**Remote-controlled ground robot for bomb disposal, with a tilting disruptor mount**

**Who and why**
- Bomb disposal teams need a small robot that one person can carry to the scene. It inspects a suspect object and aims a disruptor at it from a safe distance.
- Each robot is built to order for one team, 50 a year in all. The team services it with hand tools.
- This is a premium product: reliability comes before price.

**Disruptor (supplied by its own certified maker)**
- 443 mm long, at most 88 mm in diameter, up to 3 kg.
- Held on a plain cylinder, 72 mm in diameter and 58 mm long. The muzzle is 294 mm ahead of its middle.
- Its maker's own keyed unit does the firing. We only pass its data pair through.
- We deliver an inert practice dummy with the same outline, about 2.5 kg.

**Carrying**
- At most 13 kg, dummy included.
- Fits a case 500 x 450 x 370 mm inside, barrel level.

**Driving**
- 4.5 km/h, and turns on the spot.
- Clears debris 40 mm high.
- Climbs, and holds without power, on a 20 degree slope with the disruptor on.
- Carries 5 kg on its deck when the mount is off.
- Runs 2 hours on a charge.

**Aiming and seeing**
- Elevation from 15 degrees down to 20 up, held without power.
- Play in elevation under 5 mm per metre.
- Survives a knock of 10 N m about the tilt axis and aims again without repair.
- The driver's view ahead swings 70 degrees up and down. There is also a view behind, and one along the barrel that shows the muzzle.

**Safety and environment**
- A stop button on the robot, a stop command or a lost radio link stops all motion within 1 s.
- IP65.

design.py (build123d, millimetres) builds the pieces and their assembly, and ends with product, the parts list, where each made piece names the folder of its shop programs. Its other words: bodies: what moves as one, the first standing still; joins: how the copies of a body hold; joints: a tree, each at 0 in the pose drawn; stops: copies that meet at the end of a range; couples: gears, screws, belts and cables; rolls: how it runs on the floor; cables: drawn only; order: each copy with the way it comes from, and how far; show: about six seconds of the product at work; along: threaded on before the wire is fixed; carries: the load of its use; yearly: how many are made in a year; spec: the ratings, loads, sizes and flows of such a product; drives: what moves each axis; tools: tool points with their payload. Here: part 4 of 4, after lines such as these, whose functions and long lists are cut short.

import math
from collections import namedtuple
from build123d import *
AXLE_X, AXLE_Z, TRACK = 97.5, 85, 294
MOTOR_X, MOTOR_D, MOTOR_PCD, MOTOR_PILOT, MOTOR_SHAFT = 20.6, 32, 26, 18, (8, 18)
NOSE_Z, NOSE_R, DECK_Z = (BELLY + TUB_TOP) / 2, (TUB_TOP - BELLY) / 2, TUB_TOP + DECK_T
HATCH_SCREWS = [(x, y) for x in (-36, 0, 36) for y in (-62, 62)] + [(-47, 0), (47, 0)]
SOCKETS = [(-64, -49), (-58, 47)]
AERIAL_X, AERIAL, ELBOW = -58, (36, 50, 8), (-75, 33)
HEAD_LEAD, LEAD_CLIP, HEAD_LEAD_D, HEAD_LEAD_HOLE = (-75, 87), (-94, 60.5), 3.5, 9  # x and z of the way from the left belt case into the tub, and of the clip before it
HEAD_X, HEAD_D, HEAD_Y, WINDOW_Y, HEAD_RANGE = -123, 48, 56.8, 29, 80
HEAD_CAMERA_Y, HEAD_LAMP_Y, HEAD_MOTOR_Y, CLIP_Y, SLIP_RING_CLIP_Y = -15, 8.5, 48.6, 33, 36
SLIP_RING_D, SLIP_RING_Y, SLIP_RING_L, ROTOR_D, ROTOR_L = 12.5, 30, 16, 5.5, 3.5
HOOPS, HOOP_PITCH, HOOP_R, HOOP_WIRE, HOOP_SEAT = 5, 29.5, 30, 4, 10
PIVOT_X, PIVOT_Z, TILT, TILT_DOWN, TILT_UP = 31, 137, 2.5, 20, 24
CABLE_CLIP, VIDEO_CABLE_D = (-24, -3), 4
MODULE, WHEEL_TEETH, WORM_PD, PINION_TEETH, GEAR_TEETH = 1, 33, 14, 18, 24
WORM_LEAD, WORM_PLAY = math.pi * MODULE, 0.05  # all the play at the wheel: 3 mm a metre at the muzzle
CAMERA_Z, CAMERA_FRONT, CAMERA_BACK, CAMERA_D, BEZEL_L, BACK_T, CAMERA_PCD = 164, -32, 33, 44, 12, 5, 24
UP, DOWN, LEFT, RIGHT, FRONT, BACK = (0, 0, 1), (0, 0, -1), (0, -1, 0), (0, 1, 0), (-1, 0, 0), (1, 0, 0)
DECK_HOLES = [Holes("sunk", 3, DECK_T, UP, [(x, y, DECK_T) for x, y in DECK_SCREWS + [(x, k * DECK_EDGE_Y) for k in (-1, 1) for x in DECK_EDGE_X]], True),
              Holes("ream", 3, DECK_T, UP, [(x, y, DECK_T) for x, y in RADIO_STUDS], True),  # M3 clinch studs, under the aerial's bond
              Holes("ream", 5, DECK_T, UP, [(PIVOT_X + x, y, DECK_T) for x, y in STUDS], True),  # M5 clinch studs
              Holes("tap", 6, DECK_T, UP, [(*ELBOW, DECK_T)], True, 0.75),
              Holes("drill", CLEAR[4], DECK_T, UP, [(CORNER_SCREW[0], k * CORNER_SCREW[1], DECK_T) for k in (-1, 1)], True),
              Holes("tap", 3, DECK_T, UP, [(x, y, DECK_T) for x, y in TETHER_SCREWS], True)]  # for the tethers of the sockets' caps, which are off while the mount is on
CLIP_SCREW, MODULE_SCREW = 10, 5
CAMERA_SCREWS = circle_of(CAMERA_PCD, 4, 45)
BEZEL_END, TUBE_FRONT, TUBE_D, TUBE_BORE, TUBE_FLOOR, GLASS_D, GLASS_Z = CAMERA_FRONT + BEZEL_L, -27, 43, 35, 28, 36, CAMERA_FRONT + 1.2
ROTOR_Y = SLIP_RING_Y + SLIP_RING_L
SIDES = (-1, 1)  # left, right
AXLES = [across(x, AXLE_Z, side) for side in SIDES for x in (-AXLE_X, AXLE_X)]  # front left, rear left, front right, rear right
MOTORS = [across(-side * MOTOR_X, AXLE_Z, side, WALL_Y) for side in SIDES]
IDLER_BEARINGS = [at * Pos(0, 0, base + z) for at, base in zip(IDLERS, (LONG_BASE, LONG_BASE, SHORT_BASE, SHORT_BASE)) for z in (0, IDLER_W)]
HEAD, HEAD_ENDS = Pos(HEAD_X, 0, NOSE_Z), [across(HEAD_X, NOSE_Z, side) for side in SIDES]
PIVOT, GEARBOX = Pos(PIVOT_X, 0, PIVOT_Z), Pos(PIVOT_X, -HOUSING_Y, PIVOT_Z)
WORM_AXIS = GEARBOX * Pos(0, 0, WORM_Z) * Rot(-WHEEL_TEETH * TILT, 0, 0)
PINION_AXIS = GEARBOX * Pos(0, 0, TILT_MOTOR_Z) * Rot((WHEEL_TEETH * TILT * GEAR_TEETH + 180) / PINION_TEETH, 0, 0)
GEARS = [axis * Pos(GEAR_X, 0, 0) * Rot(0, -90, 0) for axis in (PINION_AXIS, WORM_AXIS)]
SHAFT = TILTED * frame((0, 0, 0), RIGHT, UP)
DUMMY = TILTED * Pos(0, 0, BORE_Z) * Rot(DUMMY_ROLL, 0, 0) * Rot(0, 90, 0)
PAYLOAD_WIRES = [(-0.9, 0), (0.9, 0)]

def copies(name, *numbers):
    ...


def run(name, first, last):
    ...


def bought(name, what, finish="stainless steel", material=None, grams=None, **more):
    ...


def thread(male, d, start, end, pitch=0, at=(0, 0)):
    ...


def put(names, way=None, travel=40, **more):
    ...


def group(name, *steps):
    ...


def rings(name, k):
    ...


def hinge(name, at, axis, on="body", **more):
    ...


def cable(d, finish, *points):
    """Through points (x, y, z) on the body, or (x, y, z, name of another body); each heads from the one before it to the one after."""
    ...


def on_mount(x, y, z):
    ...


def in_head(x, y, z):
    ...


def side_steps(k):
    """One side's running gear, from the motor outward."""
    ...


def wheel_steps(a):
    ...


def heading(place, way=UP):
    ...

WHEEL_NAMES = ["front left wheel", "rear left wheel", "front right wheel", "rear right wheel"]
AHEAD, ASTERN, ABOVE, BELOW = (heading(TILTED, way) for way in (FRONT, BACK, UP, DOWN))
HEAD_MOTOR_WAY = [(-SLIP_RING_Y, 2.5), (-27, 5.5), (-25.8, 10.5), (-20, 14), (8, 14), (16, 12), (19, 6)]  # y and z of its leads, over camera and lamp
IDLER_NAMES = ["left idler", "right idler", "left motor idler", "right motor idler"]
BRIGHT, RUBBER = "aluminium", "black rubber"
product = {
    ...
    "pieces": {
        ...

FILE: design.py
        **bought("Head camera", "colour camera module 19 mm with M12 lens, 12 V 1 W", "black plastic", "ABS", 9, threads=[thread(False, 2, 0, 5, at=(0, k * MODULE_SCREW)) for k in SIDES]),
        **bought("Head lamp", "white LED lamp module with reflector and driver, 12 V 1 W", "chrome", "aluminium", 7, threads=[thread(False, 2, 0, 5, at=(0, k * MODULE_SCREW)) for k in SIDES]),
        **bought("Aiming camera", "colour bullet camera module with 1/3 inch sensor and 4 mm lens, 12 V 1 W", "grey plastic", "aluminium", 45, threads=[thread(False, 3, 0, 6, at=at) for at in CAMERA_SCREWS]),
        **bought("Camera glass", "coated glass window 36 x 2", "clear", "glass", 5),
    },
    "bodies": {
        "body": ["Tub-1"],
        **{name: [*[f"{piece}-{a}" for piece in ("Axle", "Axle key", "Axle sleeve", "Hex hub", "Hub pin", "Rim", "Tyre", "Tyre foam", "Wheel washer", "Wheel nut")],
                  *copies("Axle bearing inner ring", a, a + 4), *copies("Bead ring", 2 * a - 1, 2 * a), *run("Ring screw", 10 * a - 9, 10 * a), *stack]
           for a, name, stack in zip((1, 2, 3, 4), WHEEL_NAMES, (["Pulley spacer-1", "Axle pulley-1"], ["Twin pulley-1"], ["Twin pulley-2"], ["Pulley spacer-2", "Axle pulley-2"]))},
        **{f"{side} motor": [f"{piece}-{k}" for piece in ("Wheel motor shaft", "Motor key", "Motor pulley", "Pulley set screw")] for k, side in ((1, "left"), (2, "right"))},
        **{name: copies("Idler bearing outer ring", 2 * k + 1, 2 * k + 2) for k, name in enumerate(IDLER_NAMES)},
        "head": ["Head chassis-1", "Head window-1", "Head camera-1", "Head lamp-1", "Head motor-1", "Head motor clip-1", "Slip ring-1", "Slip ring clip-1", *run("Head cup", 1, 2), *run("Head bush", 1, 2),
                 *run("Window O-ring", 1, 2), *run("Cup screw", 1, 4), *run("Module screw", 1, 4), *run("Clip screw", 1, 4)],
        "tilt motor": ["Tilt motor shaft-1", "Tilt pinion-1", "Gear set screw-1"],
        "worm": ["Worm-1", "Tilt gear-1", "Gear set screw-2", "Front worm bearing inner ring-1", "Worm bearing inner ring-1"],
        # The worm wheel moves with the shaft until the clutch slips; the magnet stays with the cradle even then
        "tilt": [*[f"{piece}-1" for piece in ("Cradle", "Clamp cap", "Hinge pin", "Tilt shaft", "Worm wheel", "Clutch nut", "Nut set screw", "Shaft shim", "Disc spring", "Clutch plate", "Sensor magnet", "Tilt bearing inner ring", "Far bearing inner ring",
                                              "End washer", "End screw", "Dummy nose", "Dummy body", "Dummy tail", "Camera rail", "Camera foot", "Camera bracket", "Camera tube", "Camera bezel", "Camera glass",
                                              "Aiming camera", "Camera socket", "Camera plug")],
                 *[name for piece in ("Leg cap", "Clamp screw", "Rail screw", "Cross screw", "Arm screw") for name in run(piece, 1, 2)], *run("Leg screw", 1, 4), *run("Camera screw", 1, 4)],
    },
    "joins": [  # the inner rings of the worm's and the tilt shaft's bearings are push fits that come apart by hand
        *[[f"Case dowel-{k}", "Tub-1", "press"] for k in range(1, 5)], *[[f"Module stud-{k}", "Deck-1", "press"] for k in range(1, 5)], *[[f"Clinch standoff-{k}", "Battery bracket-1", "press"] for k in range(1, 5)],
        *[join for a in range(1, 5) for join in (
            [f"Shaft seal-{a}", f"Bearing carrier-{a}", "press"],
            [f"Axle bearing inner ring-{a}", f"Axle-{a}", "press"], [f"Axle bearing inner ring-{a + 4}", f"Axle-{a}", "press"])],
        *[[ring, stud, "press"] for k, stud in enumerate(run("Idler stud", 1, 2) + run("Short idler stud", 1, 2)) for ring in copies("Idler bearing inner ring", 2 * k + 1, 2 * k + 2)],
        *[join for k in (1, 2) for join in (
            [f"Head bush-{k}", f"Head cup-{k}", "press"], [f"Radio stud-{k}", "Deck-1", "press"], [f"Stop peg-{k}", "Far post-1", "press"], [f"Heat pad-{k}", "Tub-1", "glue"],
            *[[f"Guard hoop-{h + 1}", f"Guard bar-{k}", "glue"] for h in range(HOOPS)])],
        *[[ring, seat, "press"] for name, *seats in (("Front worm bearing", "Worm-1", "Tilt housing-1"), ("Worm bearing", "Worm-1", "Tilt housing-1"), ("Tilt bearing", "Tilt shaft-1", "Tilt housing-1"),
                                                     ("Far bearing", "Tilt shaft-1", "Far post-1")) for ring, seat in zip(rings(name, 1), seats)],
        ["Shaft seal-5", "Tilt housing-1", "press"], ["Hinge pin-1", "Cradle-1", "press"], ["Head dowel-1", "Head pivot pin-1", "press"],
        ["Socket insert-1", "Deck socket-1", "glue"], ["Tilt socket insert-1", "Tilt socket-1", "glue"],
        ["Battery plug-1", "Battery-1", "press"],  # it is held by the grip of its two spring contacts, and comes out by hand
        ["Sensor magnet-1", "Tilt shaft-1", "glue"], ["Battery pad-1", "Battery bracket-1", "glue"], ["Aerial-1", "Deck-1", "glue"], ["Camera glass-1", "Camera bezel-1", "glue"],
        ["Wire seal-1", "Rear cap-1", "press"], ["Lead bush-1", "Tilt housing-1", "press"], ["Head lead grommet-1", "Tub-1", "press"], ["Lead liner-1", "Head lead pin-1", "press"], ["Slip ring rotor-1", "Lead liner-1", "press"],
        ["Clamp cap-1", "Dummy body-1", "clamp"],  # with its two screws out the cap swings open on its pin, to change the payload
    ],

    "joints": [
        *[hinge(name, at.position + Vector(heading(at)) * TRACK / 2, RIGHT) for name, at in zip(WHEEL_NAMES, AXLES)],
        hinge("left motor", MOTORS[0].position, RIGHT), hinge("right motor", MOTORS[1].position, RIGHT),
        *[hinge(name, at.position, RIGHT) for name, at in zip(IDLER_NAMES, IDLER_BEARINGS[1::2])],
        hinge("head", HEAD.position, RIGHT, range=[-HEAD_RANGE, HEAD_RANGE]),
        hinge("tilt", PIVOT.position, RIGHT, range=[-TILT_DOWN - TILT, TILT_UP - TILT]),
        hinge("worm", WORM_AXIS.position, BACK), hinge("tilt motor", PINION_AXIS.position, BACK),
    ],
    "stops": [{"joint": "tilt", "at": -TILT_DOWN - TILT, "between": ["Cradle-1", "Stop peg-1"]}, {"joint": "tilt", "at": TILT_UP - TILT, "between": ["Cradle-1", "Stop peg-2"]},
              *[{"joint": "head", "at": k * HEAD_RANGE, "between": ["Head cup-2", "Head stop screw-2"]} for k in SIDES]],
    "couples": [
        {"follows": "left motor", "drive": "rear left wheel", "between": ["Motor pulley-1", "Twin pulley-1"], "belt": "Motor belt-1"},
        {"follows": "front left wheel", "drive": "rear left wheel", "between": ["Axle pulley-1", "Twin pulley-1"], "belt": "Axle belt-1"},
        {"follows": "right motor", "drive": "front right wheel", "between": ["Motor pulley-2", "Twin pulley-2"], "belt": "Motor belt-2"},
        {"follows": "rear right wheel", "drive": "front right wheel", "between": ["Axle pulley-2", "Twin pulley-2"], "belt": "Axle belt-2"},
        *[{"follows": name, "drive": WHEEL_NAMES[1 + k % 2], "between": [f"Idler bearing outer ring-{2 * k + 1}", f"Twin pulley-{1 + k % 2}"], "belt": belt, "crossed": True}  # they run on the belts' backs
          for k, (name, belt) in enumerate(zip(IDLER_NAMES, run("Axle belt", 1, 2) + run("Motor belt", 1, 2)))],
        {"follows": "worm", "drive": "tilt", "ratio": -WHEEL_TEETH, "between": ["Worm-1", "Worm wheel-1"]},
        {"follows": "tilt motor", "drive": "worm", "ratio": -GEAR_TEETH / PINION_TEETH, "between": ["Tilt pinion-1", "Tilt gear-1"]},
    ],
    "rolls": {"along": list(FRONT), "wheels": [[name, f"Tyre-{a + 1}"] for a, name in enumerate(WHEEL_NAMES)]},
    "drives": [
        # 1.9 N m and 215 rpm through 22:16 give 2.5 N m and 156 rpm: 5 km/h. The bridges limit the current to 3.4 A, or 3.2 N m a side; a turn on the spot at a friction of 1 takes 2.8.
        {"joint": "rear left wheel", "by": ["Wheel motor-1", "Wheel motor shaft-1"], "rated": 2.5, "peak": 3.2, "speed": 935, "brake": True},
        {"joint": "front right wheel", "by": ["Wheel motor-2", "Wheel motor shaft-2"], "rated": 2.5, "peak": 3.2, "speed": 935, "brake": True},
        # 0.25 N m through 24:18 and a 33:1 worm of 37% efficiency; the worm holds the load without power. The bridge limits the current to 0.87 A.
        {"joint": "tilt", "by": ["Tilt motor-1", "Tilt motor shaft-1"], "rated": 4, "peak": 8, "speed": 10},
        # At switch-on the head runs slowly to a stop, at the bridge's limit of 0.18 A, and its encoder counts from there.
        {"joint": "head", "by": ["Head motor-1", "Head motor shaft-1"], "rated": 0.06, "peak": 0.2, "speed": 90},
    ],
    "tools": [{"on": "Cradle-1", "at": list(DUMMY.position), "payload_kg": 0.5}],  # over the 2.5 kg dummy: the clamp takes disruptors to 3 kg
    "carries": [{"on": ["Deck-1"], "newtons": 50}],
    # Rails: battery 25.2 V 15 A, through fuse F1 and the main switch (cables 1 to 3); 12 V 2 A from the drive board's converter (cable 6); 5 V 0.1 A and 3.3 V 0.1 A on the control board.
    # Each branch that leaves a board has a resetting fuse: each brake 0.3 A, the radio 0.5 A, the tilt and head bridges 1.1 A, and each camera, which runs from 9 V up, 0.25 A behind a resistor that holds a short to 1.1 A.
    # Encoders and angle sensor have a current-limited 3.3 V regulator of their own. So a short outside takes neither radio nor controller with it.
    # Two rails are switched, and dead unless the stop loop is closed: 25.2 V 7 A for the wheel bridges and brakes, and 12 V 1.2 A for the tilt and head bridges.
    # The loop opens on either contact of the stop button (cables 33 and 34), on a stop command, and when the watchdog chip has had no pulse, one for each good radio frame, for 0.5 s. Cameras and radio stay on.
    # A flip-flop keeps it open: releasing the button starts nothing, until the operator sends a restart with the sticks centred. The open loop also puts both wheel bridges to sleep, as a second cut-off,
    # and the controller reads the loop behind each contact, and the switched 25.2 V rail, and refuses the restart if one of them has not dropped.
    # Wheel motors (2.7 A, 3.4 A peak): bridges on the drive board, cables 4 and 5; their encoders: control board, cables 7 and 8; their spring brakes (0.1 A): drive board, cables 31 and 32.
    # Head motor, its encoder, camera and lamp: control board, cable 9, the slip ring and cables 10 to 13 and 36. Radio: cables 14 to 16. Rear camera: cable 17. Charger, 29.4 V 2 A: cable 35, fuse F2 and a diode.
    # Tilt motor and angle sensor: control board, left deck socket (B-coded), cables 18, 20, 22 and 23. Aiming camera and payload leads: right deck socket (A-coded), cables 19, 21 and 24 to 30.
    # The payload leads are a data pair for the disruptor maker's own keyed unit, and carry no power; a relay parts and shorts them whenever the stop loop is open.
    "cables": [
        *[cable(2.2, finish, (60, -37, 84 + 2.5 * k), (51, -37, 84 + 2 * k), (42, -29, 86 + 1.2 * k), (41, -8, 88 + 1.2 * k), (41, 12 + k, 84 + k), (41, 17 + 1.2 * k, 71), (35 - k, 9 + k, 63), (20, 1.2 * k, 63), (-16, 1.2 * k - 5, 63),
                (-34, 1.2 * k - 12, 64), (-41, 1.2 * k - 16, 72), (-46, 1.2 * k - 18, 80), (-51 - 2.5 * k, -19, 77)) for k, finish in ((1, "red rubber"), (-1, RUBBER))],  # battery, plus and minus, with slack to draw it out
        cable(4, "red rubber", (126.5, -46, 98), (118, -49, 88), (108, -51.5, 74), (80, -51.5, 70), (50, -51, 66), (20, -46, 62), (-20, -45, 62), (-36, -44, 64), (-42, -41, 74), (-48, -35, 87), (-60, -22, 90), (-69, -12, 78)),  # main switch
        cable(3, RUBBER, (MOTOR_X, 46, 72), (17, 46, 65), (4, 46, 61), (-20, 46, 62), (-36, 45, 64), (-42, 43, 74), (-50, 41, 82), (-56.5, 40.5, 78)),  # left motor
        cable(3, RUBBER, (-MOTOR_X, -46, 72), (-24, -47, 67), (-32, -47.5, 67.5), (-39, -47.5, 76), (-45, -46.5, 83), (-52, -44, 84), (-56.5, -41.5, 78)),  # right motor
        cable(3, "grey rubber", (-61.5, 18, 71), (-57, 18, 86), (-42, 17, 95), (-34, 17, 104), (-20, 17, 105), (20, 17, 105), (40, 19.5, 103.5), (50, 19.5, 103)),  # drive board to control board
        cable(2, "grey rubber", (MOTOR_X + 3.5, 49, 72.5), (27, 49, 67.5), (34, 49.5, 68), (40, 50, 77), (43, 51, 92), (49, 52, 100), (60, 53, 102), (68, 49, 103), (69, 42, 103)),  # left encoder
        cable(2, "grey rubber", (3.5 - MOTOR_X, -49, 72.5), (-14, -49, 67.5), (-7, -49.5, 68), (-2, -50, 78), (-1, -50, 96), (8, -50, 104), (34, -50, 103), (60, -53, 102), (68, -49, 103), (69, -42, 103)),  # right encoder
        cable(HEAD_LEAD_D, RUBBER, (HEAD_X, -ROTOR_Y - ROTOR_L, NOSE_Z), (HEAD_X, -58, NOSE_Z), (HEAD_X, -66, NOSE_Z), (HEAD_X + 2, -73, 76), (-113, -75.5, 69.5),
              (-103, -74.55, 68), (-98, -74.55, 68), (-90, -74.55, 68), (-86, -74.55, 68), (-79, -76, 74), (-75.5, -74, 84), (HEAD_LEAD[0], -67, HEAD_LEAD[1]), (HEAD_LEAD[0], -58, HEAD_LEAD[1]), (-73, -48, 87), (-68, -39, 89), (-59, -34, 95), (-48, -33, 102),
              (-34, -33, 106), (20, -19, 105), (40, -16, 103.5), (50, -16, 103)),  # head: the slip ring's ten cores, which never twist, with two small plugs that pass the pin's bore and the wall's hole
        cable(1.2, "red rubber", *[in_head(-1, y, z) for y, z in HEAD_MOTOR_WAY]),  # head motor
        cable(1.2, "yellow rubber", in_head(0, -SLIP_RING_Y, 0), in_head(0, -24.5, 0)),  # head camera
        *[cable(1, finish, *[in_head(k, y, z) for y, z in ((-SLIP_RING_Y, -2.5), (-27, -5.5), (-25.8, -10.5), (-20, -13), (4, -12), (HEAD_LAMP_Y, -7.5))])
          for k, finish in ((1, "red rubber"), (-1, RUBBER))],  # head lamp, 12 V and switched return
        cable(2.5, "grey rubber", (-45, 0, 105), (-20, 0, 105), (20, 0, 105), (40, 0.3, 103.5), (50, 0.3, 103)),  # radio
        cable(1.8, RUBBER, (-66, 26, 101), (-68, 31, 99), (-73, 33, 101), (*ELBOW, 106)),  # radio to the aerial's elbow
        cable(3, "red rubber", (-69.4, 27.4, 127), (-65, 22, 127), (-61, 15, 125), (-59, 10, 121)),  # elbow to the aerial
        cable(2, "yellow rubber", (131, -9, 88), (131, -15, 90), (130, -19, 97), (125, -18, 102), (118, -18, 103)),  # rear camera
        *[cable(3, "grey rubber", (x, y, 94), (x + 5, y, 88), (-44, k * 43, 92), (-38, k * 42, 102), (-24, k * 42, 106), (20, k * 43, 106.5), (50, k * 49, 107), (71, k * 54, 106), (81, k * 50, 104), (82, k * 42, 103))
          for k, (x, y) in zip(SIDES, SOCKETS)],  # deck sockets
        cable(4, RUBBER, (*SOCKETS[0], 153), (*SOCKETS[0], 161), (-58, -48, 175), (-40, -48, 174), (-20, -49, 162), (10, -49.5, 156), (52, -49.5, 155), (84, -47, 134), (110, -40, 120), (132, -48, 123), (128, -66, 138), (106, -78, 144),
              (91, -78.5, 145), (77, -78.5, 145)),  # tilt drive
        cable(VIDEO_CABLE_D, RUBBER, (*SOCKETS[1], 153), (*SOCKETS[1], 160), (-68, 52, 170), (-82, 48, 156), (-80, 32, 136), (-76, 4, 126), (-72, -22, 126), (-52, -30, 128), (-24, -17, 124), (-6, -10.5, 119.8), (1, -10.5, 119.8), (13, -10.5, 119.8), (20, -10.5, 119.8), (52, -14, 120.5), (84, -28, 120), (104, -46, 122),
              (112, -60, 134), (102, -65, 144), (91, -65.5, 145), (77, -65.5, 145)),  # video and payload
        cable(1.5, "red rubber", (77, -78.5, 145), (71, -78.5, 145), (67, -75, 150), (66, -72, 160), (66, -72, 174), (63.7, -72, 181)),  # tilt motor
        cable(1.5, "grey rubber", (77, -78.5, 145), (71, -78.5, 145), (64, -81, 142.5), (59, -81.5, 142), (52, -81.5, 142), (47, -81.5, 142), (42, -82, 146), (37, -82.3, 151.5), (31, -82.3, 149)),  # angle sensor
        cable(4, RUBBER, on_mount(50, 0, CAMERA_Z), on_mount(58, 0, CAMERA_Z), (122, -8, 292, "tilt"), (138, -23, 268, "tilt"), (131, -40, 241, "tilt"), (106, -54, 216), (90, -54, 195), (92, -52, 168), (110, -56, 152), (118, -68, 162), (104, -72, 169),
              (93, -72, 169), (89, -72, 169)),  # aiming camera
        *[cable(1, finish, on_mount(CAMERA_BACK - 1, y, CAMERA_Z), on_mount(TUBE_FLOOR - 4, y, CAMERA_Z))
          for y, finish in ((-1.5, "red rubber"), (0, "yellow rubber"), (1.5, RUBBER))],  # 12 V, video and return, from its socket to the aiming camera
        cable(1.5, "yellow rubber", (71, -72, 169), (69, -72, 160), (67, -68, 150), (71, -65.5, 145), (77, -65.5, 145)),  # video, inside the rear cap
        *[cable(1, finish, (77, y - 65.5, 144), (72, y - 65.5, 144), (68, y - 65.5, 144), (63, y - 67, 150), (64, y - 68, 161), (66, y - 68, 174), (65.5, y - 71, 187), (68, y - 72, 190), (69, y - 72, 190), (80, y - 72, 190),
                (90, y - 70, 193), (100, y - 65, 193), (106, y - 62, 185), (101, y - 61, 176), (90, y - 59, 172), (81, -48 + k, 170), on_mount(44 + k, -33, 33), on_mount(42 + k, -25, 40.5))
          for k, (y, _), finish in zip(SIDES, PAYLOAD_WIRES, ("white rubber", "red rubber"))],  # payload leads, with slack for the whole tilt; they end blind on the dummy
        cable(1.5, "blue rubber", (MOTOR_X, 55, 71), (17, 55, 64), (0, 54, 61), (-30, 53, 62), (-41, 52, 70), (-50, 51, 79), (-58, 51, 80), (-61.5, 51, 73)),  # left brake
        cable(1.5, "blue rubber", (-MOTOR_X, -55, 71), (-23, -55.5, 66), (-30, -55.5, 65), (-39, -54.5, 71), (-50, -53.5, 82), (-59, -51.5, 80), (-61.5, -51, 73)),  # right brake
        *[cable(1.6, finish, (130 + k, 39, 76), (130 + k, 30, 79), (130 + k, 22, 92), (126, 18 + k, 102), (118, 18 + k, 103)) for k, finish in ((1, "red rubber"), (-1, RUBBER))],  # stop button: a twin core to each contact
        cable(3, RUBBER, (131, -46, 72), (125, -48.5, 70), (112, -51, 66), (80, -50, 64.5), (50, -48, 62), (20, -52, 57), (-20, -52, 57), (-36, -52, 63), (-42, -51, 73), (-47, -50, 78), (-51.5, -51, 74)),  # charging socket
        cable(1.2, "grey rubber", *[in_head(1, y, z) for y, z in HEAD_MOTOR_WAY]),  # head motor's encoder
    ],
    # Screws in metal go in with thread locker, which seals them too; the hatch's go in with anti-seize. The cup screws have an O-ring under the head, worm and clutch are packed with grease,
    # and the gearbox's caps and plate and the aiming camera's bracket and bezel are bedded in liquid gasket. None of these is drawn
    "order": [
        put("Tub-1"), put("Main switch-1", FRONT, 36), put("Switch nut-1", BACK), put(["Vent-1", "Stop button-1", "Charge socket-1"], BACK), put("Charge cap-1", BACK), put(["Rear camera-1", "Rear camera glass-1"], BACK),
        put("Camera nut-1", FRONT, 20), put("Rear guard-1", BACK), put(run("Rear guard screw", 1, 2), BACK, 45),
        group("head", put("Head chassis-1"), put(["Head camera-1", "Head lamp-1"], FRONT), put(run("Module screw", 1, 4), BACK), put(["Head motor-1", "Head motor shaft-1"], FRONT),
              put(["Slip ring-1", "Slip ring rotor-1"], FRONT), put(["Head motor clip-1", "Slip ring clip-1"], FRONT), put(run("Clip screw", 1, 4), FRONT), put("Coupling hub-1", RIGHT), put("Coupling set screw-1", UP, 12),
              group("right cup", put("Head cup-2"), put("Window O-ring-2", LEFT, 12)), put("@right cup", RIGHT), put(run("Cup screw", 3, 4), RIGHT), put("Head window-1", LEFT, 85),
              group("left cup", put("Head cup-1"), put("Window O-ring-1", RIGHT, 12)), put("@left cup", LEFT), put(run("Cup screw", 1, 2), LEFT), put("Head bush-1", LEFT), put("Head bush-2", RIGHT)),
        put("@head", DOWN, 60), group("hollow pin", put("Head lead pin-1"), put("Head O-ring-2", RIGHT, 16), put("Head O-ring-1", RIGHT, 12)), put("@hollow pin", LEFT), put("Pin screw-1", LEFT), put("Lead liner-1", LEFT),
        put("Coupling slider-1", RIGHT), group("driving pin", put("Head pivot pin-1"), put("Head dowel-1", DOWN, 15), put("Head O-ring-4", LEFT, 16), put("Head O-ring-3", LEFT, 12)), put("@driving pin", RIGHT), put("Pin screw-2", RIGHT),
        put("Head stop screw-1", LEFT), put("Head stop screw-2", RIGHT), put("Head lead grommet-1", LEFT), put("Board spacer-5", LEFT), put("Lead clip-1", LEFT), put("Board screw-9", LEFT),
        group("guard", put("Guard bar-1"), put(run("Guard hoop", 1, HOOPS), FRONT), put("Guard bar-2", BACK)), put("@guard", FRONT, 70), put(run("Guard screw", 1, 2), UP), put(run("Guard screw", 3, 4), DOWN),
        put(run("Board spacer", 1, 4), UP, 60), put(run("Motor saddle", 1, 2), UP, 60), put(["Wheel motor-1", "Wheel motor shaft-1"], RIGHT, 160), put(["Wheel motor-2", "Wheel motor shaft-2"], LEFT, 160),
        put(run("Motor screw", 1, 4), LEFT), put(run("Motor screw", 5, 8), RIGHT), put(run("Motor strap", 1, 2), UP), put(run("Strap screw", 1, 4), UP, 60),
        put(run("Heat pad", 1, 2), UP, 60), put("Drive board-1", UP, 60), put(run("Board screw", 5, 8), UP, 60),
        group("bracket", put("Battery bracket-1"), put(run("Clinch standoff", 1, 4), DOWN), put("Battery pad-1", DOWN, 45)), put("@bracket", UP, 60), put(run("Bracket screw", 1, 4), UP, 60),
        put("Control board-1", UP), put(run("Board screw", 1, 4), UP),
        *side_steps(1), *side_steps(2),
        group("deck", put("Deck-1"), put(run("Module stud", 1, 4), DOWN), put(run("Radio stud", 1, 2), UP), put("Radio-1", DOWN), put(run("Radio nut", 1, 2), DOWN), put(["Aerial-1", "Aerial elbow-1"], UP),
              put(["Deck socket-1", "Socket insert-1", "Socket contacts-1"], UP), put(["Tilt socket-1", "Tilt socket insert-1", "Tilt socket contacts-1"], UP), put(["Socket nut-1", "Tilt socket nut-1"], DOWN),
              put(run("Tether screw", 1, 2), UP)),
        put("Deck seal-1", UP), put("@deck", UP), put(run("Deck screw", 1, len(DECK_HOLES[0].spots)), UP), put(run("Corner screw", 1, 2), UP),
        group("battery", put("Battery-1"), put("Battery plug-1", FRONT)), put("@battery", DOWN, 50), put("Hatch seal-1", DOWN), put("Battery hatch-1", DOWN), put(run("Hatch screw", 1, len(HATCH_SCREWS)), DOWN),
        *[step for a in range(1, 5) for step in wheel_steps(a)],
        group("module", put("Tilt housing-1"), put("Lead bush-1", BACK), put(rings("Tilt bearing", 1), LEFT, 50), put(rings("Front worm bearing", 1), BACK, 55),
              group("shaft", put("Tilt shaft-1"), put("Sensor magnet-1", LEFT), *[put(f"{piece}-1", RIGHT, 140) for piece in ("Worm wheel", "Clutch plate", "Disc spring", "Clutch nut")],
                    put("Nut set screw-1", heading(SHAFT, RIGHT), 12), put("Shaft shim-1", RIGHT, 140)), put("@shaft", LEFT, 150),
              put("Shaft seal-5", RIGHT, 120),  # only now, so that a tube reaches through its seat and backs the inner ring while the shaft goes in
              put("Worm-1", BACK, 70, lead=WORM_LEAD, at=list(WORM_AXIS.position)), put(rings("Worm bearing", 1), BACK), put("Worm shim-1", BACK),
              put(["Tilt motor-1", "Tilt motor shaft-1"], BACK, 70), put(run("Tilt motor screw", 1, 4), FRONT), put("Tilt gear-1", FRONT), put("Tilt pinion-1", FRONT),
              *[put(f"Gear set screw-{k + 1}", heading(at, RIGHT), 12) for k, at in enumerate(GEARS)],
              put("Front cap-1", FRONT), put(run("Cap screw", 1, 2), FRONT), put("Rear cap-1", BACK), put(run("Cap screw", 3, 4), BACK), put(["Cable gland-1", "Cable gland-2", "Camera socket-2", "Wire seal-1"], BACK),
              group("sensor", put("Side plate-1"), put("Sensor board-1", RIGHT), put(run("Sensor screw", 1, 2), RIGHT)), put("@sensor", LEFT), put(run("Plate screw", 1, 4), LEFT),
              put("Cradle-1", ABOVE, 70), put(run("Leg cap", 1, 2), BELOW), put(run("Leg screw", 1, 4), BELOW),
              group("post", put("Far post-1"), put(run("Stop peg", 1, 2), LEFT), put(rings("Far bearing", 1), RIGHT)), put("@post", RIGHT), put("End washer-1", RIGHT), put("End screw-1", RIGHT),
              group("foot", put("Module foot-1"), put("Cable clip-1", UP), put("Cable clip screw-1", UP)), put("@foot", DOWN), put(run("Foot screw", 1, 4), DOWN)),
        put("@module", UP), put(copies("Thumb nut", 1, 2, 4), UP, 20), put("Thumb nut-3", path=[[0, 0, 10], [25, 0, 0]]),
        group("dummy", put("Dummy body-1"), put("Dummy nose-1", AHEAD), put("Dummy tail-1", ASTERN)), put("@dummy", ABOVE, 90),
        put("Clamp cap-1", ABOVE, 60), put("Hinge pin-1", AHEAD, 65), put(run("Clamp screw", 1, 2), ABOVE, 60), put("Camera rail-1", ABOVE), put(run("Rail screw", 1, 2), ABOVE),
        group("aiming camera", put("Camera tube-1"), put("Aiming camera-1", AHEAD, 60), put("Camera bracket-1", ASTERN), put(run("Camera screw", 1, 4), ASTERN), put("Camera socket-1", ASTERN),
              group("bezel", put("Camera bezel-1"), put("Camera glass-1", ASTERN)), put("@bezel", AHEAD), put("Camera foot-1", BELOW), put(run("Arm screw", 1, 2), ASTERN)),
        put("@aiming camera", ASTERN, 70), put(run("Cross screw", 1, 2), LEFT),
        put("Camera plug-1", ASTERN), put("Camera plug-2", BACK), put(["Deck plug-1", "Plug ring-1"], UP, 12), put(["Tilt plug-1", "Tilt plug ring-1"], UP, 12),
    ],
    "show": [
        {"move": {"roll": 300, "head": -30}, "seconds": 1.6},
        {"move": {"head": 50, "tilt": 20}, "seconds": 1.2},
        {"move": {"head": -15, "tilt": -20}, "seconds": 1.6},
        {"light": True, "seconds": 0.5},
        {"move": {"roll": 0, "head": 0, "tilt": 0}, "seconds": 1.6},
    ],
    "spec": {"grams": 10300, "size": [None, 390, None], "volts": 25.2, "watts": 45, "ip": 65, "run_hours": 2,
             "loads": [{"joint": "tilt", "newton_metres": 10}, {"joint": "rear left wheel", "newton_metres": 5}, {"joint": "front right wheel", "newton_metres": 5}]},
}
